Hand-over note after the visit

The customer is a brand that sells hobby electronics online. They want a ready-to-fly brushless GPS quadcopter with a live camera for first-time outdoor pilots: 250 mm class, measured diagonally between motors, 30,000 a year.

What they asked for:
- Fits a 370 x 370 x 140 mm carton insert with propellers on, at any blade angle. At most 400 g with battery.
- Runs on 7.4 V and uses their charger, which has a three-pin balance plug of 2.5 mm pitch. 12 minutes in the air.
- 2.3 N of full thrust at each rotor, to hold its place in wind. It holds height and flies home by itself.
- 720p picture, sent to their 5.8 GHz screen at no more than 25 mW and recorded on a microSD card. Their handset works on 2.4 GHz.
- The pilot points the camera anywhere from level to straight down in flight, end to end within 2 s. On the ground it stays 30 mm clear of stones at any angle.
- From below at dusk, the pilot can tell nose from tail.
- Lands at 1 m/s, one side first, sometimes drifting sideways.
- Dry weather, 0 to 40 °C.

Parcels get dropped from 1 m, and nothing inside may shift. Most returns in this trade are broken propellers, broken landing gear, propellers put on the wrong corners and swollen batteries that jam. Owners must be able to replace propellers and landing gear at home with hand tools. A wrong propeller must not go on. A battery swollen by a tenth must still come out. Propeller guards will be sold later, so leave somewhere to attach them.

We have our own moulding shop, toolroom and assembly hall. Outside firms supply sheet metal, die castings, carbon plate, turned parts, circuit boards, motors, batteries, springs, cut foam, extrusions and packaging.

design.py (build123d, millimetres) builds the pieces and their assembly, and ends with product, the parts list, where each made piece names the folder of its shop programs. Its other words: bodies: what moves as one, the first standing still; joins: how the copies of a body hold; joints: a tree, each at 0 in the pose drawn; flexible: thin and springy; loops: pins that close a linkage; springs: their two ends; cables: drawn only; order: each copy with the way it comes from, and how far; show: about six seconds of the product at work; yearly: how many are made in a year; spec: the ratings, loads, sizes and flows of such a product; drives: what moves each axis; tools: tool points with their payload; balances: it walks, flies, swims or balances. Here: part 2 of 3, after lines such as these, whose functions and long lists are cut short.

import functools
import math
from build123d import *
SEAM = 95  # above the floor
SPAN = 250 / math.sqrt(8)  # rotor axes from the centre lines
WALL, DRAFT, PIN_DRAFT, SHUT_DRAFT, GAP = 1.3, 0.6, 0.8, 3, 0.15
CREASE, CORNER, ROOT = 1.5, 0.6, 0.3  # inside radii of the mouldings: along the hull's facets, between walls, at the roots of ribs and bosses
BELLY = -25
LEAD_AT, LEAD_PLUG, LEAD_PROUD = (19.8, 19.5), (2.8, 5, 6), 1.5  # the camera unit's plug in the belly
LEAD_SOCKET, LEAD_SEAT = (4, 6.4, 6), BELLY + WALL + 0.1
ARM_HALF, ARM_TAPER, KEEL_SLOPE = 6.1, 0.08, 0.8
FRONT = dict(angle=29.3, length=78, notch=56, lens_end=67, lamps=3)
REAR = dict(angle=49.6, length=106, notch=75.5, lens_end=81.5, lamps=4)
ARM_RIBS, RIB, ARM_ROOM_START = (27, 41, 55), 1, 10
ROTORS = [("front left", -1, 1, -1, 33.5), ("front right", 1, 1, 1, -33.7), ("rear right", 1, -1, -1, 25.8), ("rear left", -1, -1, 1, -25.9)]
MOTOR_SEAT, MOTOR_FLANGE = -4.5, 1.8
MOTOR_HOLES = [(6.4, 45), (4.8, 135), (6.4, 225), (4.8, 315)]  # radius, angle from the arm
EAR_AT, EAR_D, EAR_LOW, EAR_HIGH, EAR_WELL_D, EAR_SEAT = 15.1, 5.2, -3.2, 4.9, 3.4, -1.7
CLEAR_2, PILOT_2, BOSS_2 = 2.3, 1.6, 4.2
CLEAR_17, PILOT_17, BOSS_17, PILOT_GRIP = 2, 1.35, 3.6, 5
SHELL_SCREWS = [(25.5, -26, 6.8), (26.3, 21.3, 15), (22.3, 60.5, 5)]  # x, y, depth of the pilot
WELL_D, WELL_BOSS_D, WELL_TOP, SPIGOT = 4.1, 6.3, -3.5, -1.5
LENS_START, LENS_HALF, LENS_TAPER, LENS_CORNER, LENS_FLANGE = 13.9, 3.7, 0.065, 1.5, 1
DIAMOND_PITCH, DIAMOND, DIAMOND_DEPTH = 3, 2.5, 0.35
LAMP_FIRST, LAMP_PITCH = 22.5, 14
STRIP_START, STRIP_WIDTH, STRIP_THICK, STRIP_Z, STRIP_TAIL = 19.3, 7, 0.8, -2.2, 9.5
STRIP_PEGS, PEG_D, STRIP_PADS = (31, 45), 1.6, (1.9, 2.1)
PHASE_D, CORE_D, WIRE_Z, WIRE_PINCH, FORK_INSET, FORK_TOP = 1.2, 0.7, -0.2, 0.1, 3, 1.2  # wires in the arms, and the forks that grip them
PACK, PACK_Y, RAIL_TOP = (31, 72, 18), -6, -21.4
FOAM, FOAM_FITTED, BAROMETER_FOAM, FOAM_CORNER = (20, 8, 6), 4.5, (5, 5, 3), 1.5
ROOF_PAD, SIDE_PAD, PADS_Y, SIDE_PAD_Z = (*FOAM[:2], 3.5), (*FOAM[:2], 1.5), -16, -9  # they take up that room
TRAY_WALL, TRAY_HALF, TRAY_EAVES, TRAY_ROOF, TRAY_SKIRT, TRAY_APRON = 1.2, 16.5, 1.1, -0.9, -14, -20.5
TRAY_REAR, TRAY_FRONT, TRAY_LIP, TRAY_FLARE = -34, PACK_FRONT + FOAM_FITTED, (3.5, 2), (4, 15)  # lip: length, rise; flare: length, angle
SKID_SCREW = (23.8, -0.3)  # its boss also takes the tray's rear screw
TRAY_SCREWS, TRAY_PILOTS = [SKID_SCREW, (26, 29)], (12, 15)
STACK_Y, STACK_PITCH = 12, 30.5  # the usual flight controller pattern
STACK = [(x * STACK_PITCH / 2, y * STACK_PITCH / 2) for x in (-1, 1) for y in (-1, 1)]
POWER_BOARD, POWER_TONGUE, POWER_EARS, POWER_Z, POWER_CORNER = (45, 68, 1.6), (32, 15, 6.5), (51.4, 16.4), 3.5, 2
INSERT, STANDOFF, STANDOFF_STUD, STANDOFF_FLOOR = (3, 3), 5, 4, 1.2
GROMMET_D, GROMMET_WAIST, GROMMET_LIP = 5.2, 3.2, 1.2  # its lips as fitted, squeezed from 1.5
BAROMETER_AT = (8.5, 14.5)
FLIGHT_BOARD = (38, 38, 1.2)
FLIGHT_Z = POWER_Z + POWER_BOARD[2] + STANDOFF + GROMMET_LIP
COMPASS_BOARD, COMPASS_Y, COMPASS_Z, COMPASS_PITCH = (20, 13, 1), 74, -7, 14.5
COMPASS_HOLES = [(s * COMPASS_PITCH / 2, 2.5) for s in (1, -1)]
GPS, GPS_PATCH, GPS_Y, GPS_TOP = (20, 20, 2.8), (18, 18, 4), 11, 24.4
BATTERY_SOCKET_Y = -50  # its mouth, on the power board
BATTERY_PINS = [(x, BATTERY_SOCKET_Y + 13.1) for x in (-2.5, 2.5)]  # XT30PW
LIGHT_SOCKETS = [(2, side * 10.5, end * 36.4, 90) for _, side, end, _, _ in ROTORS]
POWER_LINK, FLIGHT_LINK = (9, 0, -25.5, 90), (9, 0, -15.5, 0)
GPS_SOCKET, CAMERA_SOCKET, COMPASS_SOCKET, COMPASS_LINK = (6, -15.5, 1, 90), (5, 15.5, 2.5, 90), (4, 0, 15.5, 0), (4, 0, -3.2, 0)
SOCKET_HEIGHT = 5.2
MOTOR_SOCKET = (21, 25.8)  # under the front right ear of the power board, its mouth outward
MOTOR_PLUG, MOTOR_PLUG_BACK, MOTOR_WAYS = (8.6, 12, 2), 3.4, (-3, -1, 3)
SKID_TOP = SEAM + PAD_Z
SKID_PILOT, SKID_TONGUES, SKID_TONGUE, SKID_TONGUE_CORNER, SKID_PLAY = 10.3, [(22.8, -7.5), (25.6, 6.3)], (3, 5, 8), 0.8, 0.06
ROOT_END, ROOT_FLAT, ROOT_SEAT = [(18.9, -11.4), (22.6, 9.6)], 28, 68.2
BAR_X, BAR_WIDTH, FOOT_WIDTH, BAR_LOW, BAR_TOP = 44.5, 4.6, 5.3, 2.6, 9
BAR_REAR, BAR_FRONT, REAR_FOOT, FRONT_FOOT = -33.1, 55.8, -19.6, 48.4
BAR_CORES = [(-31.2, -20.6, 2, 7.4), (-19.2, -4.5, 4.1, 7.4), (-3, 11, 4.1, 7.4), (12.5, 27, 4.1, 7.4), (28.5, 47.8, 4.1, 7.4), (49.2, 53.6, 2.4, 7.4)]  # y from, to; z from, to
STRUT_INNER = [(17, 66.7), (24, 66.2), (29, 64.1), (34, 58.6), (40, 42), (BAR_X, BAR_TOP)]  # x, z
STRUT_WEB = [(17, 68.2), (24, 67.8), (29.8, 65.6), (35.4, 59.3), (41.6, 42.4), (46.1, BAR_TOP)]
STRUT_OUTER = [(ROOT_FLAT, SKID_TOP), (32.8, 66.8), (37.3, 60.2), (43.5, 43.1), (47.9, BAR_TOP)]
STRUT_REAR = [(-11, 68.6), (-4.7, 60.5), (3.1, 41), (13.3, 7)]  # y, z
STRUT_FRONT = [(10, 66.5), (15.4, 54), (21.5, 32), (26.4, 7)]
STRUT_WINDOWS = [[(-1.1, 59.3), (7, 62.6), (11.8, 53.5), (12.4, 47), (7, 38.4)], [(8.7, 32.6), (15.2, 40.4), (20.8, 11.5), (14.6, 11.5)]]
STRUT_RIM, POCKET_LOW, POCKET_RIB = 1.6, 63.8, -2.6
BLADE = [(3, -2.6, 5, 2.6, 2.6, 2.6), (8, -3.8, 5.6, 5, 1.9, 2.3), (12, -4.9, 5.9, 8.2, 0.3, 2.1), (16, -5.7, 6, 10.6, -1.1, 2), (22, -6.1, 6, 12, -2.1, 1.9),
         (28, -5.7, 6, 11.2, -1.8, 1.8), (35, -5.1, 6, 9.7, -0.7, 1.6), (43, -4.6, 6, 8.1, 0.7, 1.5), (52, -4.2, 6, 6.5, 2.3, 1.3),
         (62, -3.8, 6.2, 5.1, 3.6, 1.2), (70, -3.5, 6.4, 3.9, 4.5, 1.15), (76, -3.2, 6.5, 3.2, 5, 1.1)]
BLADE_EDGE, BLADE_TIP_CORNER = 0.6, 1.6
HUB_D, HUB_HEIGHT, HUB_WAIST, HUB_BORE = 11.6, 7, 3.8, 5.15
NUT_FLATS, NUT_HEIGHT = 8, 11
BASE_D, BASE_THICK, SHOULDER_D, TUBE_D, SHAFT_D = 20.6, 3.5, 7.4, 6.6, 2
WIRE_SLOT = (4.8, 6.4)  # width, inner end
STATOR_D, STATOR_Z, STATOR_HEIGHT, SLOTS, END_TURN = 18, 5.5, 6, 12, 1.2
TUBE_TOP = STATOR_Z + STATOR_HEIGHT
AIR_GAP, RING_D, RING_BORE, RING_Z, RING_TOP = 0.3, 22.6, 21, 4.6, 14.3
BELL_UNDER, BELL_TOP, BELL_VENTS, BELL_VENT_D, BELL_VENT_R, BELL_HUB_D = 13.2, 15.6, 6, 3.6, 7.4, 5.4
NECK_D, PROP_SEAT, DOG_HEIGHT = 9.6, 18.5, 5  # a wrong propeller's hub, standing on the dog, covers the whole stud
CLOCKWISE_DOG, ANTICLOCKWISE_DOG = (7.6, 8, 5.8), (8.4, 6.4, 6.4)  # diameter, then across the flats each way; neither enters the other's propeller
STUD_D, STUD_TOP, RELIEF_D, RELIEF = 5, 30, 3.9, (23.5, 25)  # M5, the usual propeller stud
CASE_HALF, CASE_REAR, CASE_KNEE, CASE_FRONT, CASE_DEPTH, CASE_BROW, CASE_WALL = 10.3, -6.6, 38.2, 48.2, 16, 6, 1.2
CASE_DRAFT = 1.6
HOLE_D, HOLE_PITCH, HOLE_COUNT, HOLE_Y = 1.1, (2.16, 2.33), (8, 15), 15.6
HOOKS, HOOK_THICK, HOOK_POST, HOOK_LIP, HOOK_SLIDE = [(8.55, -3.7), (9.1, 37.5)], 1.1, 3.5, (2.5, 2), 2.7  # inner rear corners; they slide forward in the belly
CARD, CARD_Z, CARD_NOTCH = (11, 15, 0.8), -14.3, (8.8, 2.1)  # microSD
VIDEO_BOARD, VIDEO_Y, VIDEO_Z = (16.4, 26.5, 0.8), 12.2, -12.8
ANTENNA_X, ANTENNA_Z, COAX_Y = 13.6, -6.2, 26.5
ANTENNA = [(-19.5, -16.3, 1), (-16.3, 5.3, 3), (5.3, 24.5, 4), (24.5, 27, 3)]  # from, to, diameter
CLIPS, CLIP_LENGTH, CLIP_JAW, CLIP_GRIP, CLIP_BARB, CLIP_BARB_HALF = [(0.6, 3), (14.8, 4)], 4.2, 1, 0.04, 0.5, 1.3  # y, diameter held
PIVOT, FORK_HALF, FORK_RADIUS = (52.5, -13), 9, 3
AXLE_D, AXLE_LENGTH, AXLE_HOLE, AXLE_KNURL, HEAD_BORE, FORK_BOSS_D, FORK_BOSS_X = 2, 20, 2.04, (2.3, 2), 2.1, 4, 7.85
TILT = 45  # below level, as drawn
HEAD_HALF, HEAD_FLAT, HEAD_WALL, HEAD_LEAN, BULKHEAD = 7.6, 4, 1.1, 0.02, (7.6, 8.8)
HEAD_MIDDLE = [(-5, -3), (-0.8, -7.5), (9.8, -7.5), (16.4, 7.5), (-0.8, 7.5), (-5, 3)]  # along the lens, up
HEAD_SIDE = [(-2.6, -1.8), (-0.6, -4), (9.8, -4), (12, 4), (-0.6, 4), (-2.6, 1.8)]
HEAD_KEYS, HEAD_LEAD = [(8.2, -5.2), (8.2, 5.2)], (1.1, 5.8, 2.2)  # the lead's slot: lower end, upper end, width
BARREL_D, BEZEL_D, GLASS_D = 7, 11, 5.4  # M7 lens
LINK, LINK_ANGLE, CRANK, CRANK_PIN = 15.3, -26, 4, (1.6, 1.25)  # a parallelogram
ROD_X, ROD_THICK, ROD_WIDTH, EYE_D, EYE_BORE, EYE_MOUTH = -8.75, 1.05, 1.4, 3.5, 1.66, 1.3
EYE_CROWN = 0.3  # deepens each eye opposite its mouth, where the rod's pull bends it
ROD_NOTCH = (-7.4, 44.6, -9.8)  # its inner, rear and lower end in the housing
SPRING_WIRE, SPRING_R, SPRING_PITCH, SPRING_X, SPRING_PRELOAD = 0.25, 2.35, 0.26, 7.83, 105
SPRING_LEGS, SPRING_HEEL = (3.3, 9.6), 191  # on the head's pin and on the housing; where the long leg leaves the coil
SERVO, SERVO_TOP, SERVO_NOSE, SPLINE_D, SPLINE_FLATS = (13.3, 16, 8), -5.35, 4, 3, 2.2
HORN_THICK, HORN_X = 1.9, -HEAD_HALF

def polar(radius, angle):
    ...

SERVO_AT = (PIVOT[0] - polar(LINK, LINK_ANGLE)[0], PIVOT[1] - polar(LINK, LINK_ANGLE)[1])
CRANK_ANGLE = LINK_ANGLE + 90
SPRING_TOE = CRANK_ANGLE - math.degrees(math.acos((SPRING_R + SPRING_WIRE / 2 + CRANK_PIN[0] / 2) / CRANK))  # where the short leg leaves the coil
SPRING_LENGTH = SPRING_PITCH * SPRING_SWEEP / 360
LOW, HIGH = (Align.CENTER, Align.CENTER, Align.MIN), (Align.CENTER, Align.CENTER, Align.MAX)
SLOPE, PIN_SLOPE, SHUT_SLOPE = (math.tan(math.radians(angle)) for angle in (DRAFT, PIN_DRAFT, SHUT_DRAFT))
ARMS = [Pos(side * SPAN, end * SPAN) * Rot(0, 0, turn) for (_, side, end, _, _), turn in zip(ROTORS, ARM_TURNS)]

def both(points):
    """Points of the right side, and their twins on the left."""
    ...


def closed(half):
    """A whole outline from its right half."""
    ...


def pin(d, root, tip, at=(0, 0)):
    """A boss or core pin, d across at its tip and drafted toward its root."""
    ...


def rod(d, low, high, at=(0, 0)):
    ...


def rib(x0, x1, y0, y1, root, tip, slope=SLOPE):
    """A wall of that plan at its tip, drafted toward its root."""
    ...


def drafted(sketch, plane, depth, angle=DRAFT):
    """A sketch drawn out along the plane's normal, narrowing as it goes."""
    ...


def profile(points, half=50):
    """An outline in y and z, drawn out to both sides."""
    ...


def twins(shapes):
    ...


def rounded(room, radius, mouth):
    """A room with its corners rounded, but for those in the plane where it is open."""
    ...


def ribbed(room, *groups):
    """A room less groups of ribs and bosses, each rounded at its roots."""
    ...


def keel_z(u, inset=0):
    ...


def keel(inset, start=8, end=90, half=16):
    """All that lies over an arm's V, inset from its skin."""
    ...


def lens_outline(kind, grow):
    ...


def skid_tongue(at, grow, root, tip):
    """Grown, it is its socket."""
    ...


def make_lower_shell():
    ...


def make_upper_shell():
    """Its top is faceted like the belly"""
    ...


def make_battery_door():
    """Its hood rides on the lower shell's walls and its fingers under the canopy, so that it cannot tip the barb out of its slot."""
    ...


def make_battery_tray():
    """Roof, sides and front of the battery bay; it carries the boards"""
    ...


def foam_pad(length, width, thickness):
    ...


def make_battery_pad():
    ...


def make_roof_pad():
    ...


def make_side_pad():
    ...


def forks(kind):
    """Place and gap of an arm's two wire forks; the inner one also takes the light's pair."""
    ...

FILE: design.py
def lens(kind):
    with BuildPart() as pane:
        extrude(Pos(0, 0, -16) * lens_outline(kind, -0.1), amount=16, dir=(0, 0, 1))
        add(keel(0), mode=Mode.INTERSECT)
        flange = Solid.extrude((Pos(0, 0, -16) * lens_outline(kind, LENS_FLANGE)).face(), (0, 0, 16))
        seat = keel(WALL + 0.02)
        add(flange & seat.fillet(CORNER, [edge for edge in seat.edges() if abs((edge @ 0.5).Y) < 0.01 and (edge @ 0.5).Z < 0]))
        add(keel(WALL + LENS_FLANGE + 0.02), mode=Mode.SUBTRACT)
        for u in STRIP_PEGS:  # posts for the light strip
            add([pin(2.8, keel_z(u, WALL + LENS_FLANGE), STRIP_Z, (u, 0)), rod(PEG_D, STRIP_Z, STRIP_Z + STRIP_THICK + 0.4, (u, 0))])
        prongs = [rib(u - 1, u + 1, gap / 2, gap / 2 + RIB, -12, FORK_TOP) & keel(WALL + LENS_FLANGE / 2) for u, gap in forks(kind)]
        add(prongs + [prong.mirror(Plane.XZ) for prong in prongs])
        # Diamond facets spread the light
        corners = [(DIAMOND / 2, 0, 0), (0, DIAMOND / 2, 0), (-DIAMOND / 2, 0, 0), (0, -DIAMOND / 2, 0)]
        facet = Solid.make_loft([Wire.make_polygon([(x * 1.1, y * 1.1, -0.1 * DIAMOND_DEPTH) for x, y, _ in corners]), Vertex(0, 0, DIAMOND_DEPTH)], ruled=True)
        along = Vector(1, 0, -KEEL_SLOPE * ARM_TAPER)
        skin = Plane((0, 0, keel_z(0)), x_dir=along, z_dir=along.cross(Vector(0, 1, KEEL_SLOPE)))
        spots = [skin * Pos(i * DIAMOND_PITCH / 2, j * DIAMOND_PITCH / 2) for i in range(60) for j in range(1, 8) if (i + j) % 2]
        spots = [s for s in spots if LENS_START + 1.6 < s.position.X < kind["lens_end"] - 1.6 and s.position.Y + 1.2 < LENS_HALF + LENS_TAPER * (s.position.X - LENS_START)]
        facets = [s * facet for s in spots]
        add(facets + [f.mirror(Plane.XZ) for f in facets], mode=Mode.SUBTRACT)
    return pane.part


def make_front_lens():
    return lens(FRONT)


def make_rear_lens():
    return lens(REAR)


def strut_side(curve):
    """All that lies inboard of one of the strut's curves."""
    with BuildPart() as side:
        with BuildSketch(Plane.XZ):
            with BuildLine():
                Spline(*curve)
                Polyline(curve[-1], (curve[-1][0], -30), (-10, -30), (-10, curve[0][1]), curve[0])
            make_face()
        extrude(amount=90, both=True)
    return side.part


def root_end():
    """All that lies inboard of the end of the strut's root."""
    (x0, y0), (x1, y1) = ROOT_END
    rate = (x1 - x0) / (y1 - y0)
    return Solid.extrude(Face(Wire.make_polygon([(-10, -20, 60), (x0 + rate * (-20 - y0), -20, 60), (x0 + rate * (16 - y0), 16, 60), (-10, 16, 60)])), (0, 0, 50))


def strut_outline(rim=0):
    rear, front = [(y + rim, z) for y, z in STRUT_REAR], [(y - rim, z) for y, z in STRUT_FRONT]
    with BuildSketch() as outline:
        Polygon(*[(rear[0][0], SKID_TOP + 2)], *rear, *reversed(front), (front[0][0], SKID_TOP + 2), align=None)
        fillet([v for v in outline.vertices() if 20 < v.Y < 60], 150)
        fillet([v for v in outline.vertices() if 60 < v.Y < 62], 24)
    return outline.sketch


def root_pockets():
    """Between the rims on the inner side of the root."""
    with BuildSketch() as pockets:
        add(strut_outline(STRUT_RIM))
        Rectangle(80, 2 * POCKET_LOW, mode=Mode.SUBTRACT)
        with Locations((POCKET_RIB, SKID_TOP)):
            Rectangle(1, 20, mode=Mode.SUBTRACT)
    return [p & strut_side(STRUT_WEB) for p in drafted(pockets.sketch, Plane.YZ.offset(STRUT_INNER[0][0] - 1), 20)]


@functools.cache
def make_right_skid():
    start = STRUT_INNER[0][0]
    with BuildSketch() as windows:
        for corners in STRUT_WINDOWS:
            Polygon(*reversed(corners), align=None)
        fillet(windows.vertices(), 1.2)
    with BuildSketch() as side:
        Polygon((BAR_REAR, BAR_TOP), (BAR_REAR, BAR_LOW), (BAR_FRONT - 2, BAR_LOW), (BAR_FRONT - 2, BAR_TOP), align=None)
    with BuildSketch() as feet:
        Polygon((BAR_REAR - 0.2, BAR_TOP + 0.3), (BAR_REAR - 0.2, 0), (REAR_FOOT, 0), (REAR_FOOT + 2.6, BAR_TOP + 0.3), align=None)
        Polygon((FRONT_FOOT - 2.6, BAR_TOP + 0.3), (FRONT_FOOT, 0), (BAR_FRONT - 2.5, 0), (BAR_FRONT + 0.6, 4), (BAR_FRONT + 0.6, BAR_TOP + 0.3), align=None)
        fillet(feet.vertices(), 0.8)
    with BuildPart() as skid:
        add(drafted(strut_outline(), Plane.YZ.offset(start), 34))
        add(strut_side(STRUT_OUTER), mode=Mode.INTERSECT)
        add(strut_side(STRUT_INNER), mode=Mode.SUBTRACT)
        add(root_end(), mode=Mode.SUBTRACT)
        add([w.mirror(Plane.YZ.offset(35)) for w in drafted(windows.sketch, Plane.YZ.offset(19), 26)], mode=Mode.SUBTRACT)
        add(root_pockets(), mode=Mode.SUBTRACT)
        add(drafted(side.sketch, Plane.YZ.offset(BAR_X), BAR_WIDTH, 1))
        add(drafted(feet.sketch, Plane.YZ.offset(BAR_X), FOOT_WIDTH))
        for y0, y1, z0, z1 in BAR_CORES:  # on the outer side of the runner
            add(Plane.YZ * rib(y0, y1, z0, z1, BAR_X + 6, BAR_X + 2), mode=Mode.SUBTRACT)
        add([skid_tongue(at, 0, SKID_TOP, SKID_TOP + SKID_TONGUE[2]) for at in SKID_TONGUES])
        chamfer(skid.edges().group_by(Axis.Z)[-1], 0.5)
        add([rod(CLEAR_2, 60, SKID_TOP + 1, SKID_SCREW), rod(WELL_D, 60, ROOT_SEAT, SKID_SCREW)], mode=Mode.SUBTRACT)
    return skid.part


def make_left_skid():
    with BuildPart() as skid:
        add(make_right_skid())
        mirror(about=Plane.YZ, mode=Mode.REPLACE)
    return skid.part


# ---------------------------------------------------------------- Rotors
def camber(station, rise):
    """Five points across a blade, from the leading edge; rise 1 is its back, -1 its face, 0 midway."""
    r, y0, z0, y1, z1, thick = station
    chord = math.hypot(y1 - y0, z1 - z0)
    steep = chord / (y1 - y0)
    return [Vector(r, y0 + t * (y1 - y0), z0 + t * (z1 - z0) + steep * (0.03 * chord * bow + rise * (BLADE_EDGE + (thick - BLADE_EDGE) * full) / 2))
            for t, bow, full in ((0, 0, 0), (0.15, 0.55, 0.8), (0.4, 1, 1), (0.7, 0.8, 0.65), (1, 0, 0))]


def across(points):
    return Edge.make_spline(points, parameters=[0, 0.15, 0.4, 0.7, 1])


def dog(size, play=0):
    d, length, width = (s + play for s in size)
    with BuildSketch() as plan:
        Circle(d / 2)
        Rectangle(length, width, mode=Mode.INTERSECT)
    return plan.sketch


def propeller_for(dog_size):
    """6 x 4.5 inch, clockwise, the pitch taken at three quarters of the radius; z = 0 is the seat of its hub."""
    sections = []
    for station in BLADE:
        back, face = camber(station, 1), camber(station, -1)
        sections.append(Wire([across(back), Edge.make_line(back[-1], face[-1]), across(face), Edge.make_line(face[0], back[0])]))
    tip = BLADE[-1]
    with BuildPart() as blade:
        add(Solid.make_loft(sections))
        with BuildSketch(Plane.XY.offset(-5)):
            for y in (tip[1], tip[3]):
                with Locations((tip[0], y)):
                    Rectangle(BLADE_TIP_CORNER, BLADE_TIP_CORNER, rotation=45)
        extrude(amount=15, mode=Mode.SUBTRACT)
    with BuildPart() as propeller:
        with BuildSketch(Plane.XZ):
            Polygon((0, 0), (HUB_D / 2 - 0.1, 0), (HUB_D / 2, HUB_WAIST), (HUB_D / 2 - 0.1, HUB_HEIGHT), (0, HUB_HEIGHT), align=None)
        revolve(axis=Axis.Z)
        add([blade.part, blade.part.rotate(Axis.Z, 180)])
        add(rod(HUB_BORE, -1, HUB_HEIGHT + 1), mode=Mode.SUBTRACT)
        extrude(dog(dog_size, 0.15), amount=DOG_HEIGHT + 0.2, mode=Mode.SUBTRACT)
    return propeller.part


def make_clockwise_propeller():
    return propeller_for(CLOCKWISE_DOG)


def make_anticlockwise_propeller():
    with BuildPart() as propeller:
        add(propeller_for(ANTICLOCKWISE_DOG))
        mirror(about=Plane.XZ, mode=Mode.REPLACE)
    return propeller.part


def make_spinner_nut():
    with BuildPart() as nut:
        with BuildSketch(Plane.XZ):
            with BuildLine():
                Polyline((0, NUT_HEIGHT), (0, 7.5), (STUD_D / 2, 7), (STUD_D / 2, 0), (3.9, 0), (3.9, 4.5))
                ThreePointArc((3.9, 4.5), (2.9, 8.3), (0, NUT_HEIGHT))
            make_face()
        revolve(axis=Axis.Z)
        with BuildSketch(Plane.XY.offset(0.8)):
            RegularPolygon(NUT_FLATS / 2, 6, major_radius=False)
            Circle(STUD_D / 2, mode=Mode.SUBTRACT)
        extrude(amount=3.4)
    return nut.part


def make_motor_base():
    """Its two ball bearings aren't drawn"""
    bore = SHAFT_D / 2 + 0.02
    with BuildPart() as base:
        with BuildSketch(Plane.XZ):
            Polygon((bore, 0), (BASE_D / 2 - 0.3, 0), (BASE_D / 2, 0.3), (BASE_D / 2, BASE_THICK - 0.3), (BASE_D / 2 - 0.3, BASE_THICK), (SHOULDER_D / 2, BASE_THICK),
                    (SHOULDER_D / 2, STATOR_Z), (TUBE_D / 2, STATOR_Z), (TUBE_D / 2, TUBE_TOP), (bore, TUBE_TOP), align=None)
        revolve(axis=Axis.Z)
        with BuildSketch():
            with Locations(*(polar(*hole) for hole in MOTOR_HOLES)):
                Circle(1)  # M2
            with Locations((WIRE_SLOT[1] + 5, 0)):
                SlotOverall(10, WIRE_SLOT[0])
        extrude(amount=BASE_THICK, mode=Mode.SUBTRACT)
    return base.part


def motor_bell(dog_size):
    """With its shaft, and the clip under the base that takes the thrust"""
    shaft, neck = SHAFT_D / 2, TUBE_TOP + 0.05
    with BuildPart() as bell:
        with BuildSketch(Plane.XZ):
            Polygon((0, -0.7), (2 * shaft, -0.7), (2 * shaft, -0.05), (shaft, -0.05), (shaft, neck), (BELL_HUB_D / 2, neck), (BELL_HUB_D / 2, BELL_UNDER),
                    (RING_BORE / 2, BELL_UNDER), (RING_BORE / 2, RING_TOP), (RING_D / 2, RING_TOP), (RING_D / 2, BELL_TOP - 0.6), (RING_D / 2 - 0.6, BELL_TOP),
                    (NECK_D / 2, BELL_TOP), (NECK_D / 2, PROP_SEAT), (STUD_D / 2, PROP_SEAT), (STUD_D / 2, RELIEF[0]), (RELIEF_D / 2, RELIEF[0]), (RELIEF_D / 2, RELIEF[1]),
                    (STUD_D / 2, RELIEF[1]), (STUD_D / 2, STUD_TOP - 0.6), (STUD_D / 2 - 0.6, STUD_TOP), (0, STUD_TOP), align=None)
        revolve(axis=Axis.Z)
        with BuildSketch(Plane.XY.offset(BELL_UNDER)), PolarLocations(BELL_VENT_R, BELL_VENTS):
            Circle(BELL_VENT_D / 2)
        extrude(amount=BELL_TOP - BELL_UNDER, mode=Mode.SUBTRACT)
        extrude(Pos(0, 0, PROP_SEAT) * dog(dog_size), amount=DOG_HEIGHT)
    return bell.part


def make_clockwise_bell():
    return motor_bell(CLOCKWISE_DOG)


def make_anticlockwise_bell():
    return motor_bell(ANTICLOCKWISE_DOG)


def make_flux_ring():
    """Its fourteen magnets are drawn as one band"""
    with BuildPart() as ring:
        with Locations((0, 0, RING_Z)):
            add(sleeve(RING_D, RING_BORE, RING_TOP - RING_Z))
        with Locations((0, 0, STATOR_Z)):
            add(sleeve(RING_BORE, STATOR_D + 2 * AIR_GAP, STATOR_HEIGHT))
    return ring.part


def make_stator_core():
    with BuildPart() as core:
        with BuildSketch(Plane.XY.offset(STATOR_Z)):
            Circle(STATOR_D / 2)
            Circle(STATOR_D / 2 - 0.7, mode=Mode.SUBTRACT)
            with PolarLocations(STATOR_D / 2, SLOTS, 180 / SLOTS):
                Rectangle(2, 1.1, mode=Mode.SUBTRACT)
            with PolarLocations(6.4, SLOTS):
                Rectangle(4.4, 1.2)
            Circle(4.5)
            Circle(TUBE_D / 2, mode=Mode.SUBTRACT)
        extrude(amount=STATOR_HEIGHT)
    return core.part


def make_stator_winding():
    with BuildPart() as coil:
        for r, width, end in ((4.6, 2.2, END_TURN - 0.4), (8, 3.7, END_TURN)):
            with BuildSketch(Plane.YZ.offset(r)), Locations((0, STATOR_Z + STATOR_HEIGHT / 2)):
                RectangleRounded(width, STATOR_HEIGHT + 2 * end, 0.9)
        loft(ruled=True)
        with Locations((6.4, 0, STATOR_Z)):
            Box(5, 1.2, STATOR_HEIGHT, align=LOW, mode=Mode.SUBTRACT)
    with BuildPart() as winding:
        with PolarLocations(0, SLOTS):
            add(coil.part)
        with BuildSketch(Plane.XY.offset(STATOR_Z - 0.7)):  # the links between the coils
            Circle(5.3)
            Circle(4.3, mode=Mode.SUBTRACT)
        extrude(amount=0.55)
    return winding.part


def sleeve(outer, inner, height):
    with BuildPart() as ring:
        Cylinder(outer / 2, height, align=LOW)
        Cylinder(inner / 2, height, align=LOW, mode=Mode.SUBTRACT)
    return ring.part


# ---------------------------------------------------------------- Camera unit
def case_body(inset=0, top=0):
    with BuildPart() as body:
        lean = math.tan(math.radians(CASE_DRAFT))
        e, floor = inset + lean * (CASE_DEPTH + 1), -CASE_DEPTH + inset
        add(rib(-CASE_HALF + e, CASE_HALF - e, CASE_REAR + e, CASE_FRONT + 0.17 - e, top, -CASE_DEPTH - 1, lean))
        with BuildSketch(Plane.YZ):
            knee, rate = CASE_KNEE - 0.41 * inset, (CASE_DEPTH - CASE_BROW) / (CASE_FRONT - CASE_KNEE)
            Polygon((CASE_REAR - 2, floor), (knee, floor), (knee + 24, floor + 24 * rate), (CASE_REAR - 2, floor + 24 * rate), align=None)
        extrude(amount=20, both=True, mode=Mode.INTERSECT)
    return body.part


def rod_notch():
    """For the push rod; it runs on beside the left ear."""
    (x, y, z), knee = ROD_NOTCH, -CASE_BROW - 1.2
    walls = rib(-FORK_HALF, 0, y, PIVOT[0], 1, z) & rib(-CASE_HALF, x, 0, PIVOT[0], 1, z, SHUT_SLOPE)
    return walls & profile([(y - 1, z), (y, z), (y + knee - z, knee), (PIVOT[0], knee), (PIVOT[0], 1), (y - 1, 1)])


def case_notches():
    """Open to the top: for the push rod, the camera's lead, the supply lead and the antenna's coax."""
    lead = LEAD_AT[1]
    return [rod_notch(), rib(-1.2, 1.2, CASE_FRONT - 3, CASE_FRONT + 1, 1, -5.4, SHUT_SLOPE),
            rib(8, 12, lead - 2, lead + 2, 1, -4, SHUT_SLOPE), rib(8, 12, COAX_Y - 0.6, COAX_Y + 0.6, 1, -2.9, SHUT_SLOPE)]


def fork_room():
    """Between the ears, down to the axle; its ends lean, and stay on the ears' faces."""
    (y, z), lean = PIVOT, SHUT_SLOPE * (1 - PIVOT[1])
    rear, front = y - FORK_BOSS_D / 2 - 0.3, y + FORK_BOSS_D / 2 + 0.1
    return rib(-FORK_HALF, FORK_HALF, CASE_FRONT, front + 2, 1, z) & profile([(rear, z), (front, z), (front + lean, 1), (rear - lean, 1)])


def axle_hole(end):
    """Through the right ear, with a lead-in outside."""
    r, mouth = AXLE_HOLE / 2, AXLE_LENGTH / 2
    section = Wire.make_polygon([(x, h, 0) for x, h in ((FORK_BOSS_X - 0.1, 0), (FORK_BOSS_X - 0.1, r), (mouth, r), (mouth + 0.4, r + 0.4), (end, r + 0.4), (end, 0))])
    return Pos(0, *PIVOT) * Solid.revolve(Face(section), 360, Axis.X)


def hook_gaps(half):
    """Under the hooks' lips, where the belly lies; each lip has a lead-in."""
    length = HOOK_LIP[0]
    return [profile([(y, 0), (y + length + 0.5, 0), (y + length + 0.5, WALL + 0.7), (y + length - 0.7, WALL), (y, WALL)], half) for y in (y + HOOK_POST for _, y in HOOKS)]


def hole_row(n):
    """Midway between two rows of the vent holes, counted from the rear."""
    return HOLE_Y + (n - HOLE_COUNT[1] / 2) * HOLE_PITCH[1]


def cradles():
    """Beds and stops of the video module and the servo"""
    floor, wall, play = -CASE_DEPTH, CASE_HALF, 0.07
    board_rear, board_front, board_top = VIDEO_Y - VIDEO_BOARD[1] / 2 - play, VIDEO_Y + VIDEO_BOARD[1] / 2 + play, VIDEO_Z + 2 * VIDEO_BOARD[2]
    nose, bed, left, right = SERVO_AT[0] + SERVO_NOSE + play, SERVO_AT[1] - SERVO[2] / 2, SERVO_TOP - play, SERVO_TOP + SERVO[0] + play
    ribs = [rib(-wall, wall, y - RIB / 2, y + RIB / 2, floor, VIDEO_Z) for y in (hole_row(6), hole_row(10))]
    ribs += twins([rib(6.7, wall, hole_row(2) - RIB / 2, hole_row(2) + RIB / 2, floor, VIDEO_Z), rib(6.7, wall, board_rear - RIB, board_rear, floor, board_top)])
    ribs += [rib(-wall, wall, board_front + 0.07, nose - SERVO[1] - 2 * play, floor, SERVO_AT[1] - 1)]  # takes the push on the memory card
    for y, post in ((hole_row(14), 3), (SERVO_AT[0] - 2, 1)):
        pocket = [rib(left + 0.03, right - 0.03, y - 2, y + 2, 0, bed), rib(-wall - 1, 0, y - 2, y + 2, 0, bed + post)]
        ribs.append(rib(-wall, wall, y - RIB / 2, y + RIB / 2, floor, bed + 3).cut(*pocket))
    return [*ribs, rib(2, 2 + RIB, nose, CASE_FRONT, floor, SERVO_AT[1] + 2)]


def case_room():
    """The inside, less the cradles; at the rear it narrows, where the walls carry the hooks."""
    (x, at), mouth = HOOKS[0], Plane.XY.offset(1)
    end = at + HOOK_POST + HOOK_LIP[0] + 1.6
    with BuildPart() as narrow:
        for z in (1, -CASE_DEPTH):
            half = x - 0.04 + SLOPE * z
            with BuildSketch(Plane.XY.offset(z)):
                Polygon(*closed([(half, CASE_REAR), (half, end), (half + 2, end + 12), (half + 2, CASE_FRONT)]), align=None)
        loft(ruled=True)
    return ribbed(rounded(case_body(CASE_WALL, 1) & narrow.part, CORNER, mouth), cradles())


def clip_jaw(d):
    """The inner face of a clip's sprung jaw, and the height of its barb."""
    depth = CLIP_BARB + CLIP_GRIP
    return ANTENNA_X + d / 2 - CLIP_GRIP, ANTENNA_Z - math.sqrt(d * depth - depth**2) - 0.1


def clip_windows():
    """Through these the mould forms the barbs of the antenna's clips."""
    return [rib(jaw - 3, jaw, at - CLIP_LENGTH, at + CLIP_LENGTH, 1, barb - 0.1) & rib(jaw - 1.1, jaw + 1, at - CLIP_BARB_HALF - 0.05, at + CLIP_BARB_HALF + 0.05, 1, barb - 0.1, SHUT_SLOPE)
            for at, (jaw, barb) in ((at, clip_jaw(d)) for at, d in CLIPS)]


def make_camera_housing():
    y, z = PIVOT
    with BuildPart() as fork:
        with BuildSketch(Plane.YZ):
            with Locations(PIVOT):
                Circle(FORK_RADIUS)
            Polygon((CASE_FRONT - 1.5, 0), (CASE_FRONT - 1.5, -CASE_BROW - 0.8), (y - FORK_RADIUS * 0.9, z - FORK_RADIUS * 0.4), (y + FORK_RADIUS - 0.01, z), (y + FORK_RADIUS + 0.25, 0), align=None)
        extrude(amount=12)
        add(rib(FORK_HALF + 0.04, CASE_HALF - 0.05, 40, 60, 0, -17), mode=Mode.INTERSECT)
        add(fork_room(), mode=Mode.SUBTRACT)
        with BuildSketch(Plane.YZ.offset(FORK_BOSS_X)), Locations(PIVOT):  # bears the axle, and the tilt spring's coil
            Circle(FORK_BOSS_D / 2)
        extrude(amount=FORK_HALF + 0.3 - FORK_BOSS_X)
    with BuildPart() as hooks:
        length, height = HOOK_LIP
        add(twins([rib(x, x + HOOK_THICK, at, at + HOOK_POST + length, 0, WALL + height - 0.05) for x, at in HOOKS]))
        add(hook_gaps(CASE_HALF), mode=Mode.SUBTRACT)
    with BuildPart() as housing:
        add(case_body())
        add(twins([fork.part]))
        for (at, d), window in zip(CLIPS, clip_windows()):
            (jaw, barb), y0, y1 = clip_jaw(d), at - CLIP_LENGTH / 2, at + CLIP_LENGTH / 2
            add([rib(CASE_HALF - 0.8, jaw + CLIP_JAW, y0 - 1, y1 + 1, 0, -CLIP_JAW), rib(CASE_HALF - 0.8, jaw - 1.1, at - RIB / 2, at + RIB / 2, 0, ANTENNA_Z + d / 2)])
            add([rib(CASE_HALF - 0.8, ANTENNA_X - d / 2 - 0.02, y0, y1, 0, barb), rib(jaw + 0.03, jaw + CLIP_JAW + 0.03, y0 + 0.1, y1 - 0.1, 0, barb - 1.1)])
            add(window, mode=Mode.SUBTRACT)
            with BuildSketch(Plane.XZ.offset(-at)):
                Polygon((jaw + 0.1, barb + 0.45), (jaw - CLIP_BARB, barb), (jaw - CLIP_BARB, barb - 0.2), (jaw + 0.1, barb - 1.05), align=None)
            extrude(amount=CLIP_BARB_HALF, both=True)
        (_, rear, neck), (front, _, _) = ANTENNA[1], ANTENNA[-1]  # a stop at each end of the antenna's sleeve
        add([rib(CASE_HALF - 0.8, ANTENNA_X - neck / 2 - 0.05, at, at + RIB, 0, ANTENNA_Z - 1) for at in (rear - 0.07 - RIB, front + 0.07)])
        add(case_room(), mode=Mode.SUBTRACT)
        add(hooks.part)
        add(case_notches(), mode=Mode.SUBTRACT)
        with BuildSketch(Plane.XY.offset(-CASE_DEPTH)):
            with Locations((0, HOLE_Y)), GridLocations(*HOLE_PITCH, *HOLE_COUNT):
                Circle(HOLE_D / 2)
            with Locations((0, CASE_REAR)):
                Ellipse(CARD_NOTCH[0] / 2, CARD_NOTCH[1] + 0.4)
        extrude(amount=CASE_DEPTH + CARD_Z - 0.1, mode=Mode.SUBTRACT)
        with Locations((0, CASE_REAR, CARD_Z + CARD[2] / 2)):
            Box(CARD[0] + 0.4, 3.6, CARD[2] + 0.5, mode=Mode.SUBTRACT)
        add(twins([axle_hole(CASE_HALF + 1)]), mode=Mode.SUBTRACT)
    return housing.part


def head_body(inset=0, start=0):
    """The right half of the camera head; y runs along the lens. Inset, it runs out through the hood, and leans as steel that shuts on steel must."""
    def shrunk(outline, e, front):
        (a0, h0), (a1, h1), (a2, _), (a3, _) = outline[:4]
        return [(a0 + e, h0 + 0.4 * e), (a1 + 0.4 * e, h1 + e), (a2 + front, h1 + e), (a3 + front, -h1 - e), (a1 + 0.4 * e, -h1 - e), (a0 + e, -h0 - 0.4 * e)]

    flat, lean = HEAD_FLAT - 0.4 * inset, SHUT_SLOPE if inset else HEAD_LEAN
    with BuildPart() as body:
        for x, outline, e in ((start, HEAD_MIDDLE, inset + lean * start), (flat, HEAD_MIDDLE, inset + lean * flat), (HEAD_HALF - inset, HEAD_SIDE, 0.4 * inset)):
            with BuildSketch(Plane.YZ.offset(x)):
                Polygon(*shrunk(outline, e, 8 - 2 * e if inset else -e), align=None)
        loft(ruled=True)
    return body.part


@functools.cache
def head_rooms():
    """Behind the bulkhead and inside the hood."""
    with BuildPart() as rooms:
        add(head_body(HEAD_WALL, -1))
        with BuildSketch(Plane.XY):
            Polygon((-10, BULKHEAD[0] + 0.1), (10, BULKHEAD[0] - 0.1), (10, BULKHEAD[1] + 0.1), (-10, BULKHEAD[1] - 0.1), align=None)
        extrude(amount=10, both=True, mode=Mode.SUBTRACT)
    return [rounded(room, CORNER, Plane.YZ.offset(-1)) for room in rooms.solids()]


def head_half():
    with BuildPart() as half:
        add(head_body())
        add(head_rooms(), mode=Mode.SUBTRACT)
        with BuildSketch(Plane.YZ.offset(HEAD_HALF - 0.5)):
            Circle(FORK_BOSS_D / 2)
        extrude(amount=FORK_BOSS_X - 0.1 - HEAD_HALF + 0.5)
        crank = polar(CRANK, CRANK_ANGLE + TILT)  # its pin takes the push rod on the left and the spring on the right
        with BuildSketch(Plane.YZ.offset(HEAD_FLAT)), Locations(crank):
            Circle(1.3)
        add(extrude(amount=HEAD_HALF - HEAD_FLAT, mode=Mode.PRIVATE).cut(head_body(HEAD_WALL / 2)))
        with BuildSketch(Plane.YZ.offset(HEAD_HALF)), Locations(crank):
            Circle(CRANK_PIN[0] / 2)
        extrude(amount=CRANK_PIN[1])
        with BuildSketch(Plane.YZ):
            Circle(HEAD_BORE / 2)
        extrude(amount=10, mode=Mode.SUBTRACT)
        with BuildSketch(Plane.XZ.offset(-BULKHEAD[0] + 0.5)):
            Circle(BARREL_D / 2 + 0.05)
        extrude(amount=-2.5, mode=Mode.SUBTRACT)
        low, high, width = HEAD_LEAD
        with BuildSketch(Plane.XZ), Locations((0, (low + high) / 2)):  # the lead swings in it as the head tilts
            SlotOverall(high - low, width, rotation=90)
        extrude(amount=8, mode=Mode.SUBTRACT)
    return half.part


def make_right_camera_shell():
    with BuildPart() as half:
        add(head_half())
        with BuildSketch(Plane.YZ), Locations(*HEAD_KEYS):  # keys for the other half
            Rectangle(0.9, 1.6)
        extrude(amount=-0.8)
    return half.part


def make_left_camera_shell():
    with BuildPart() as half:
        add(head_half())
        with BuildSketch(Plane.YZ), Locations(*HEAD_KEYS):
            Rectangle(2, 1.75)
        extrude(amount=0.9, mode=Mode.SUBTRACT)
        mirror(about=Plane.YZ, mode=Mode.REPLACE)
    return half.part


def make_camera_module():
    with BuildPart() as module:
        with BuildSketch(Plane.XZ.offset(-2)):
            Rectangle(8.4, 8.4)
        extrude(amount=-(BULKHEAD[0] - 2.1))
        with BuildSketch(Plane.XY):
            Polygon((0, 7), (BARREL_D / 2, 7), (BARREL_D / 2, BULKHEAD[1] + 0.15), (BEZEL_D / 2, BULKHEAD[1] + 0.15), (BEZEL_D / 2, 10.2), (BEZEL_D / 2 - 0.6, 10.2), (GLASS_D / 2, 9.4), (0, 9.4), align=None)
        revolve(axis=Axis.Y)
    return module.part


def make_camera_glass():
    with BuildPart() as glass:
        with BuildSketch(Plane.XY):
            with BuildLine():
                Polyline((0, 10.1), (0, 9.4), (GLASS_D / 2 - 0.1, 9.4))
                RadiusArc((GLASS_D / 2 - 0.1, 9.4), (0, 10.1), -5.2)
            make_face()
        revolve(axis=Axis.Y)
    return glass.part


def make_servo_case():
    """Its output lies on the x axis."""
    with BuildPart() as case:
        with BuildSketch(Plane.YZ.offset(SERVO_TOP)), Locations((SERVO_NOSE - SERVO[1] / 2, 0)):
            RectangleRounded(SERVO[1], SERVO[2], 2)
        extrude(amount=SERVO[0])
        with BuildSketch(Plane.YZ.offset(SERVO_TOP)):
            Circle(SPLINE_D / 2 + 0.05)
        extrude(amount=3, mode=Mode.SUBTRACT)
    return case.part


def make_servo_output():
    with BuildPart() as output:
        with BuildSketch(Plane.YZ.offset(HORN_X + HORN_THICK)):
            Circle(SPLINE_D / 2)
        extrude(amount=SERVO_TOP + 2.95 - HORN_X - HORN_THICK)
        with BuildSketch(Plane.YZ.offset(HORN_X)):
            Circle(SPLINE_D / 2)
            Rectangle(SPLINE_FLATS, 5, mode=Mode.INTERSECT)
        extrude(amount=HORN_THICK)
    return output.part


def make_servo_horn():
    with BuildPart() as horn:
        with BuildSketch():
            Circle(2.55)
            with Locations((CRANK / 2, 0)):
                SlotCenterToCenter(CRANK, 2.9)
            with BuildSketch(mode=Mode.SUBTRACT):
                Circle(SPLINE_D / 2 - 0.02)
                Rectangle(SPLINE_FLATS - 0.04, 5, mode=Mode.INTERSECT)
        extrude(amount=HORN_THICK)
        add(rod(CRANK_PIN[0], -CRANK_PIN[1], 0, (CRANK, 0)))
    return horn.part

def make_push_rod():
    """Its two eyes, at y = 0 and LINK, open downward and spring over their pins."""
    with BuildPart() as link:
        with BuildSketch(Plane.YZ):
            with Locations((LINK / 2, 0)):
                Rectangle(LINK, ROD_WIDTH)
            with Locations((0, 0), (LINK, 0)):
                with Locations((0, EYE_CROWN / 2)):
                    SlotCenterToCenter(EYE_CROWN, EYE_D, rotation=90)
                Circle(EYE_BORE / 2, mode=Mode.SUBTRACT)
                Polygon(*closed([(EYE_MOUTH / 2 + 0.5, -EYE_D / 2), (EYE_MOUTH / 2, -EYE_BORE / 2), (EYE_MOUTH / 2, 0)]), align=None, mode=Mode.SUBTRACT)
        extrude(amount=ROD_THICK)
    return link.part


def spring_legs():
    """Root and tip of the short leg and of the long one."""
    ends = zip((SPRING_TOE, SPRING_HEEL), (90, -90), (0, SPRING_LENGTH), SPRING_LEGS)
    return [(root := Vector(*polar(SPRING_R, angle), z), root + Vector(polar(length, angle + turn))) for angle, turn, z, length in ends]


def make_tilt_spring():
    """A torsion spring that turns the head down with 0.7 to 1.9 N mm, so that pins, axle and gears always bear on one side; its close coils are drawn as a ring"""
    with BuildPart() as spring:
        with BuildSketch(Plane.XZ), Locations((SPRING_R, SPRING_LENGTH / 2)):
            Rectangle(SPRING_WIRE + 0.02, SPRING_LENGTH + SPRING_WIRE + 0.02)
        revolve(axis=Axis.Z)
        for root, tip in spring_legs():
            with BuildSketch(Plane(root, z_dir=tip - root)):
                Circle(SPRING_WIRE / 2)
            extrude(amount=(tip - root).length)
    return spring.part


def make_tilt_axle():
    with BuildPart() as axle:
        Cylinder(AXLE_D / 2, AXLE_LENGTH, align=LOW)
        chamfer(axle.edges().filter_by(GeomType.CIRCLE).sort_by(Axis.Z)[-1], 0.3)
        with BuildSketch():  # a straight knurl, which bites into one ear of the fork
            Polygon(*(polar((AXLE_KNURL[0] if k % 2 else AXLE_D - 0.1) / 2, 15 * k) for k in range(24)), align=None)
        extrude(amount=AXLE_KNURL[1])
    return axle.part


def make_video_module():
    width, length, thick = VIDEO_BOARD
    with BuildPart() as module:
        Box(width, length, thick, align=LOW)
        with Locations((0, 1.5, thick)):
            Box(14, 15, 2.2, align=LOW)  # transmitter under its can
        with Locations((0, -9.6, thick)):
            Box(6, 6, 1, align=LOW)  # recorder
        with Locations((4, 11.2, thick), (-3, 11.2, thick)):
            Box(6, 3, 2.6, align=LOW)  # sockets
        with Locations((0, CASE_REAR + 0.3 + CARD[1] - 4.6 - VIDEO_Y, 0)):
            Box(CARD[0] + 1.6, 10.4, VIDEO_Z - CARD_Z + 0.3, align=HIGH)  # card socket
        with Locations((0, CASE_REAR + 0.3 + CARD[1] / 2 - VIDEO_Y, CARD_Z - VIDEO_Z)):
            Box(CARD[0] - 0.03, CARD[1], CARD[2] - 0.02, align=LOW, mode=Mode.SUBTRACT)
    return module.part


def make_memory_card():
    with BuildPart() as card:
        Box(*CARD, align=LOW)
    return card.part


def make_video_antenna():
    with BuildPart() as antenna:
        for start, end, d in ANTENNA:
            with BuildSketch(Plane.XZ.offset(-start)):
                Circle(d / 2)
            extrude(amount=start - end)
    return antenna.part


# ---------------------------------------------------------------- Boards and supply
def make_power_board():
    width, length, thick = POWER_BOARD
    with BuildPart() as board:
        with BuildSketch() as plan:
            Rectangle(width, length)
            tongue, rear, front = POWER_TONGUE
            with Locations((0, (front - rear) / 2)):
                Rectangle(tongue, length + rear + front)
            with GridLocations(0, length - POWER_EARS[1], 1, 2):
                Rectangle(*POWER_EARS)
            fillet([v for v in plan.vertices() if abs(v.Y) > length / 2 + 1], POWER_CORNER)
            fillet([v for v in plan.vertices() if abs(v.Y) < length / 2 + 0.01], 1)
            with Locations(*STACK):
                Circle(1.1, mode=Mode.SUBTRACT)
            with Locations(*BATTERY_PINS):
                Circle(0.95, mode=Mode.SUBTRACT)
        extrude(amount=thick)
    return board.part


def plain_board(size, corner, holes, d, centre=(0, 0)):
    with BuildPart() as board:
        with BuildSketch():
            with Locations(centre):
                RectangleRounded(size[0], size[1], corner)
            with Locations(*holes):
                Circle(d / 2, mode=Mode.SUBTRACT)
        extrude(amount=size[2])
    return board.part


def make_flight_board():
    return plain_board(FLIGHT_BOARD, 3, STACK, GROMMET_WAIST)


def make_compass_board():
    return plain_board(COMPASS_BOARD, 1.5, COMPASS_HOLES, CLEAR_17)


def strip_end(kind):
    return LAMP_FIRST + (kind["lamps"] - 1) * LAMP_PITCH + STRIP_TAIL


def light_strip(kind):
    return plain_board((strip_end(kind) - STRIP_START, STRIP_WIDTH, STRIP_THICK), 1, [(u, 0) for u in STRIP_PEGS], PEG_D + 0.1, ((strip_end(kind) + STRIP_START) / 2, 0))


def make_front_light_strip():
    return light_strip(FRONT)


def make_rear_light_strip():
    return light_strip(REAR)


def make_gps_module():
    """z = 0 is the top of its patch antenna."""
    with BuildPart() as module:
        Box(*GPS_PATCH, align=HIGH)
        with Locations((0, 0, -GPS_PATCH[2])):
            Box(*GPS, align=HIGH)
    return module.part


def make_gps_foil():
    with BuildPart() as foil:
        Box(GPS[0] + 4, GPS[1] + 4, 0.1, align=HIGH)
    return foil.part


def make_battery():
    with BuildPart() as pack:
        Box(*PACK, align=LOW)
        fillet(pack.edges().filter_by(Axis.Y), 1.2)
        with Locations((0, -PACK[1] / 2 - 2, 1)):
            Box(9.8, 4, 5.7, align=LOW)  # balance plug, JST XH with three ways, tucked in; its lead isn't drawn
    return pack.part


def make_battery_socket():
    """XT30, right-angled; its mouth is at y = 0."""
    with BuildPart() as socket:
        Box(10.2, 13, 5.2, align=(Align.CENTER, Align.MIN, Align.MIN))
        with Locations((0, 0, 2.6)):
            Box(8.6, 6, 3.8, align=(Align.CENTER, Align.MIN, Align.CENTER), mode=Mode.SUBTRACT)
    return socket.part


def make_battery_plug():
    with BuildPart() as plug:
        Box(10.2, 7, 5.2, align=(Align.CENTER, Align.MAX, Align.MIN))
        with Locations((0, 0, 2.6)):
            Box(8.63, 6, 3.83, align=(Align.CENTER, Align.MIN, Align.CENTER))
    return plug.part


def make_connector(ways):
    """A keyed JST SH plug in its upright socket, drawn as one"""
    with BuildPart() as pair:
        Box(ways + 2, 2.9, 4.25, align=LOW)
        Box(ways + 1, 2, SOCKET_HEIGHT, align=LOW)
    return pair.part


def make_motor_connector():
    """A keyed Pico-Lock plug latched in its socket, drawn as one"""
    with BuildPart() as pair:
        with Locations((-MOTOR_PLUG_BACK, 0)):
            Box(*MOTOR_PLUG, align=(Align.MIN, Align.CENTER, Align.MAX))
    return pair.part


def make_camera_socket():
    """Its mouth, at z = 0, looks down."""
    with BuildPart() as socket:
        Box(*LEAD_SOCKET, align=LOW)
        Box(LEAD_PLUG[0] - 0.03, LEAD_PLUG[1] - 0.03, BELLY - LEAD_PROUD + LEAD_PLUG[2] - LEAD_SEAT, align=LOW, mode=Mode.SUBTRACT)
    return socket.part


def make_camera_plug():
    with BuildPart() as plug:
        Box(*LEAD_PLUG, align=LOW)
    return plug.part


def make_insert():
    with BuildPart() as insert:
        Cylinder(INSERT[0] / 2, INSERT[1], align=HIGH)
        Cylinder(1, INSERT[1], align=HIGH, mode=Mode.SUBTRACT)
    return insert.part


def make_barometer_foam():
    """Open-celled; it keeps light and the rotors' draught off the sensor."""
    return foam_pad(*BAROMETER_FOAM)


def make_standoff():
    with BuildPart() as standoff:
        with BuildSketch():
            RegularPolygon(2, 6, major_radius=False)
        extrude(amount=STANDOFF)
        add(rod(2, -STANDOFF_STUD, 0))
        add(rod(2, STANDOFF_FLOOR, STANDOFF), mode=Mode.SUBTRACT)
    return standoff.part


def make_grommet():
    with BuildPart() as grommet:
        add(sleeve(GROMMET_D, 2.1, 2 * GROMMET_LIP + FLIGHT_BOARD[2]))
        fillet(grommet.edges().filter_by(GeomType.CIRCLE).group_by(SortBy.RADIUS)[-1], 0.5)
        with Locations((0, 0, GROMMET_LIP)):
            add(sleeve(GROMMET_D + 1, GROMMET_WAIST, FLIGHT_BOARD[2]), mode=Mode.SUBTRACT)
    return grommet.part


def make_screw(d, length, head_d, head_height, pointed=False):
    """Pan head with a cross recess."""
    tip, taper = (0.1 * d, 0.8 * d) if pointed else (0.38 * d, 0.12 * d)
    with BuildPart() as screw:
        with BuildSketch(Plane.XZ):
            Polygon((0, -length), (tip, -length), (d / 2, -length + taper), (d / 2, 0), (head_d / 2, 0), (head_d / 2, 0.58 * head_height), (0.34 * head_d, head_height), (0, head_height), align=None)
        revolve(axis=Axis.Z)
        with BuildSketch(Plane.XY.offset(head_height)):
            Rectangle(0.55 * head_d, 0.2 * d)
            Rectangle(0.2 * d, 0.55 * head_d)
        extrude(amount=-0.5 * head_height, mode=Mode.SUBTRACT)
    return screw.part


def make_tapping_screw(d, length):
    return make_screw(d, length, 1.9 * d, 0.83 * d, pointed=True)


# ---------------------------------------------------------------- Places
AIRFRAME = Pos(0, 0, SEAM)
UPSIDE_DOWN = Rot(180, 0, 0)
ARM_PLACES = [AIRFRAME * place for place in ARMS]
STATORS = [place * Pos(0, 0, MOTOR_SEAT) for place in ARM_PLACES]
BELLS = [Pos(side * SPAN, end * SPAN, SEAM + MOTOR_SEAT) * Rot(0, 0, angle) for _, side, end, _, angle in ROTORS]
CLOCKWISE, ANTICLOCKWISE = BELLS[0::2], BELLS[1::2]
STRIPS = [place * Pos(0, 0, STRIP_Z + STRIP_THICK) * UPSIDE_DOWN for place in ARM_PLACES]
POWER = AIRFRAME * Pos(0, STACK_Y, POWER_Z)
FLIGHT = AIRFRAME * Pos(0, STACK_Y, FLIGHT_Z)
COMPASS = AIRFRAME * Pos(0, COMPASS_Y, COMPASS_Z)
POWER_TOP, FLIGHT_TOP, COMPASS_TOP = (place * Pos(0, 0, size[2]) for place, size in ((POWER, POWER_BOARD), (FLIGHT, FLIGHT_BOARD), (COMPASS, COMPASS_BOARD)))
GPS_PLACE = AIRFRAME * Pos(0, GPS_Y, GPS_TOP)
CASE = AIRFRAME * Pos(0, 0, BELLY)
HEAD = CASE * Pos(0, *PIVOT) * Rot(-TILT, 0, 0)
SERVO_PLACE = CASE * Pos(0, *SERVO_AT)
HORN = SERVO_PLACE * Rot(CRANK_ANGLE, 0, 0)
PUSH_ROD = SERVO_PLACE * Pos(ROD_X, *polar(CRANK, CRANK_ANGLE)) * Rot(LINK_ANGLE, 0, 0)
VIDEO = CASE * Pos(0, VIDEO_Y, VIDEO_Z)
TILT_SPRING = CASE * Pos(0, *PIVOT) * Plane.YZ.offset(SPRING_X).location
CAMERA_LEAD = AIRFRAME * Pos(*LEAD_AT)


def socket_place(board, socket):
    _, x, y, turn = socket
    return board * Pos(x, y) * Rot(0, 0, turn)


LIGHT_PLUGS = [socket_place(POWER_TOP, s) for s in LIGHT_SOCKETS]
LINK_PLUGS = [socket_place(POWER_TOP, POWER_LINK), socket_place(FLIGHT_TOP, FLIGHT_LINK)]
GPS_PLUG, CAMERA_PLUG = socket_place(FLIGHT_TOP, GPS_SOCKET), socket_place(FLIGHT_TOP, CAMERA_SOCKET)
COMPASS_PLUGS = [socket_place(FLIGHT_TOP, COMPASS_SOCKET), socket_place(COMPASS_TOP, COMPASS_LINK)]
MOTOR_PLUGS = [POWER * Pos(side * MOTOR_SOCKET[0], end * MOTOR_SOCKET[1]) * Rot(0, 0, 90 - side * 90) for _, side, end, _, _ in ROTORS]
BATTERY_PLUG = POWER_TOP * Pos(0, BATTERY_SOCKET_Y)

if __name__ == "__main__":
    front_lens, rear_lens = make_front_lens(), make_rear_lens()
    front_strip, rear_strip = make_front_light_strip(), make_rear_light_strip()
    base, core, winding, ring = make_motor_base(), make_stator_core(), make_stator_winding(), make_flux_ring()
    left_bell, bell, left_nut, nut = make_clockwise_bell(), make_anticlockwise_bell(), make_spinner_nut(), make_spinner_nut()
    clockwise, anticlockwise = make_clockwise_propeller(), make_anticlockwise_propeller()
    insert, standoff, grommet, side_pad = make_insert(), make_standoff(), make_grommet(), make_side_pad()
    light_plug, compass_plug, link_plug, motor_plug = make_connector(2), make_connector(COMPASS_LINK[0]), make_connector(POWER_LINK[0]), make_motor_connector()
    screw, long_screw, small_screw = make_tapping_screw(2, 6), make_tapping_screw(2, 12), make_tapping_screw(1.7, 5)
    motor_screw, board_screw = make_screw(2, 5, 3.5, 1.3), make_screw(2, 6, 4, 1.6)
    assembly = Compound(children=[
        AIRFRAME * make_lower_shell(),  # Lower shell-1
        AIRFRAME * make_upper_shell(),  # Upper shell-1
        AIRFRAME * make_battery_door(),  # Battery door-1
        AIRFRAME * make_battery_tray(),  # Battery tray-1
        AIRFRAME * Pos(0, TRAY_FRONT, RAIL_TOP + PACK[2] / 2) * Rot(90, 0, 0) * make_battery_pad(),  # Battery pad-1
        AIRFRAME * Pos(0, PADS_Y, TRAY_ROOF) * UPSIDE_DOWN * make_roof_pad(),  # Roof pad-1
        *[AIRFRAME * Plane((x, y, z), x_dir=(0, 1, 0), z_dir=(-x, 0, 0)).location * side_pad for x, y, z in both([(TRAY_HALF + 0.05, PADS_Y, SIDE_PAD_Z)])],  # Side pad
        Pos(0, 0, 0) * make_right_skid(),  # Right skid-1
        Pos(0, 0, 0) * make_left_skid(),  # Left skid-1
        *[place * front_lens for place in ARM_PLACES[:2]],  # Front lens
        *[place * rear_lens for place in ARM_PLACES[2:]],  # Rear lens
        *[place * front_strip for place in STRIPS[:2]],  # Front light strip
        *[place * rear_strip for place in STRIPS[2:]],  # Rear light strip
        *[place * base for place in STATORS],  # Motor base
        *[place * core for place in STATORS],  # Motor stator
        *[place * winding for place in STATORS],  # Motor winding
        *[place * left_bell for place in CLOCKWISE],  # Clockwise motor bell
        *[place * bell for place in ANTICLOCKWISE],  # Anticlockwise motor bell
        *[place * ring for place in BELLS],  # Rotor flux ring
        *[place * Pos(0, 0, PROP_SEAT) * clockwise for place in CLOCKWISE],  # Clockwise propeller
        *[place * Pos(0, 0, PROP_SEAT) * anticlockwise for place in ANTICLOCKWISE],  # Anticlockwise propeller
        *[place * Pos(0, 0, PROP_SEAT + HUB_HEIGHT) * left_nut for place in CLOCKWISE],  # Left-hand spinner nut
        *[place * Pos(0, 0, PROP_SEAT + HUB_HEIGHT) * nut for place in ANTICLOCKWISE],  # Right-hand spinner nut
        *[place * Pos(*polar(*hole), -MOTOR_FLANGE) * UPSIDE_DOWN * motor_screw for place in STATORS for hole in MOTOR_HOLES],  # Motor screw
        POWER * make_power_board(),  # Power board-1
        FLIGHT * make_flight_board(),  # Flight board-1
        COMPASS * make_compass_board(),  # Compass board-1
        FLIGHT_TOP * Pos(*BAROMETER_AT) * make_barometer_foam(),  # Barometer foam-1
        *[POWER * Pos(*at) * insert for at in STACK],  # Tray insert
        *[POWER_TOP * Pos(*at) * standoff for at in STACK],  # Board standoff
        *[FLIGHT * Pos(*at, -GROMMET_LIP) * grommet for at in STACK],  # Damping grommet
        *[FLIGHT_TOP * Pos(*at, GROMMET_LIP) * board_screw for at in STACK],  # Flight board screw
        *[place * light_plug for place in LIGHT_PLUGS],  # Light connector
        *[place * link_plug for place in LINK_PLUGS],  # Link connector
        *[place * compass_plug for place in COMPASS_PLUGS],  # Compass connector
        GPS_PLUG * make_connector(GPS_SOCKET[0]),  # GPS connector-1
        CAMERA_PLUG * make_connector(CAMERA_SOCKET[0]),  # Camera connector-1
        *[place * motor_plug for place in MOTOR_PLUGS],  # Motor connector
        CAMERA_LEAD * Pos(0, 0, LEAD_SEAT) * make_camera_socket(),  # Camera socket-1
        CAMERA_LEAD * Pos(0, 0, BELLY - LEAD_PROUD) * make_camera_plug(),  # Camera plug-1
        BATTERY_PLUG * make_battery_socket(),  # Battery socket-1
        BATTERY_PLUG * make_battery_plug(),  # Battery plug-1
        AIRFRAME * Pos(0, PACK_Y, RAIL_TOP) * make_battery(),  # Battery-1
        GPS_PLACE * make_gps_module(),  # GPS module-1
        GPS_PLACE * Pos(0, 0, -GPS_PATCH[2] - GPS[2]) * make_gps_foil(),  # GPS foil-1
        CASE * make_camera_housing(),  # Camera housing-1
        VIDEO * make_video_module(),  # Video module-1
        CASE * Pos(0, CASE_REAR + 0.3 + CARD[1] / 2, CARD_Z) * make_memory_card(),  # Memory card-1
        CASE * Pos(ANTENNA_X, 0, ANTENNA_Z) * make_video_antenna(),  # Video antenna-1
        SERVO_PLACE * make_servo_case(),  # Tilt servo-1
        HORN * make_servo_output(),  # Tilt servo output-1
        HORN * Plane.YZ.offset(HORN_X).location * make_servo_horn(),  # Servo horn-1
        PUSH_ROD * make_push_rod(),  # Push rod-1
        TILT_SPRING * make_tilt_spring(),  # Tilt spring-1
        CASE * Pos(-AXLE_LENGTH / 2, *PIVOT) * Rot(0, 90, 0) * make_tilt_axle(),  # Tilt axle-1
        HEAD * make_right_camera_shell(),  # Right camera shell-1
        HEAD * make_left_camera_shell(),  # Left camera shell-1
        HEAD * make_camera_module(),  # Camera module-1
        HEAD * make_camera_glass(),  # Camera glass-1
        *[AIRFRAME * Pos(x, y, WELL_TOP) * UPSIDE_DOWN * screw for x, y, _ in both(SHELL_SCREWS[:1])],  # Arm screw
        *[AIRFRAME * Pos(x, y, WELL_TOP) * UPSIDE_DOWN * screw for x, y, _ in both(SHELL_SCREWS[1:])],  # Belly screw
        *[place * Pos(-EAR_AT, 0, EAR_SEAT) * UPSIDE_DOWN * small_screw for place in ARM_PLACES],  # Pod screw
        *[AIRFRAME * Pos(*at, TRAY_ROOF + TRAY_WALL) * screw for at in both(TRAY_SCREWS)],  # Tray screw
        *[Pos(*at, ROOT_SEAT) * UPSIDE_DOWN * long_screw for at in both([SKID_SCREW])],  # Skid screw
        *[COMPASS_TOP * Pos(*at) * small_screw for at in COMPASS_HOLES],  # Compass screw
    ])


# ---------------------------------------------------------------- Product
UP, DOWN, FORWARD, BACK = [0, 0, 1], [0, 0, -1], [0, 1, 0], [0, -1, 0]
NAMES = [name for name, *_ in ROTORS]
HANDS = [("Clockwise", "Left-hand", 1), ("Anticlockwise", "Right-hand", 1), ("Clockwise", "Left-hand", 2), ("Anticlockwise", "Right-hand", 2)]
BELL_COPIES = [f"{sense} motor bell-{n}" for sense, _, n in HANDS]
PROPELLERS = [f"{sense} propeller-{n}" for sense, _, n in HANDS]
NUTS = [f"{hand} spinner nut-{n}" for _, hand, n in HANDS]
LENSES = [f"{end} lens-{n}" for end in ("Front", "Rear") for n in (1, 2)]
PADS = ["Battery pad-1", "Roof pad-1", "Side pad-1", "Side pad-2"]
FLIGHT_PLUGS = ["GPS connector-1", "Camera connector-1", "Compass connector-1", "Link connector-2"]
LIGHTS = [f"{end} light strip-{n}" for end in ("Front", "Rear") for n in (1, 2)]


def copies(name, count):
    return [f"{name}-{k + 1}" for k in range(count)]


def point(place, *at):
    return [round(v, 2) for v in (place * Pos(*at)).position]


def way(place, *direction):
    return [round(v, 3) for v in ((place * Pos(*direction)).position - place.position).normalized()]


def via(place, at, direction, body="airframe"):
    return [body, point(place, *at), way(place, *direction)]
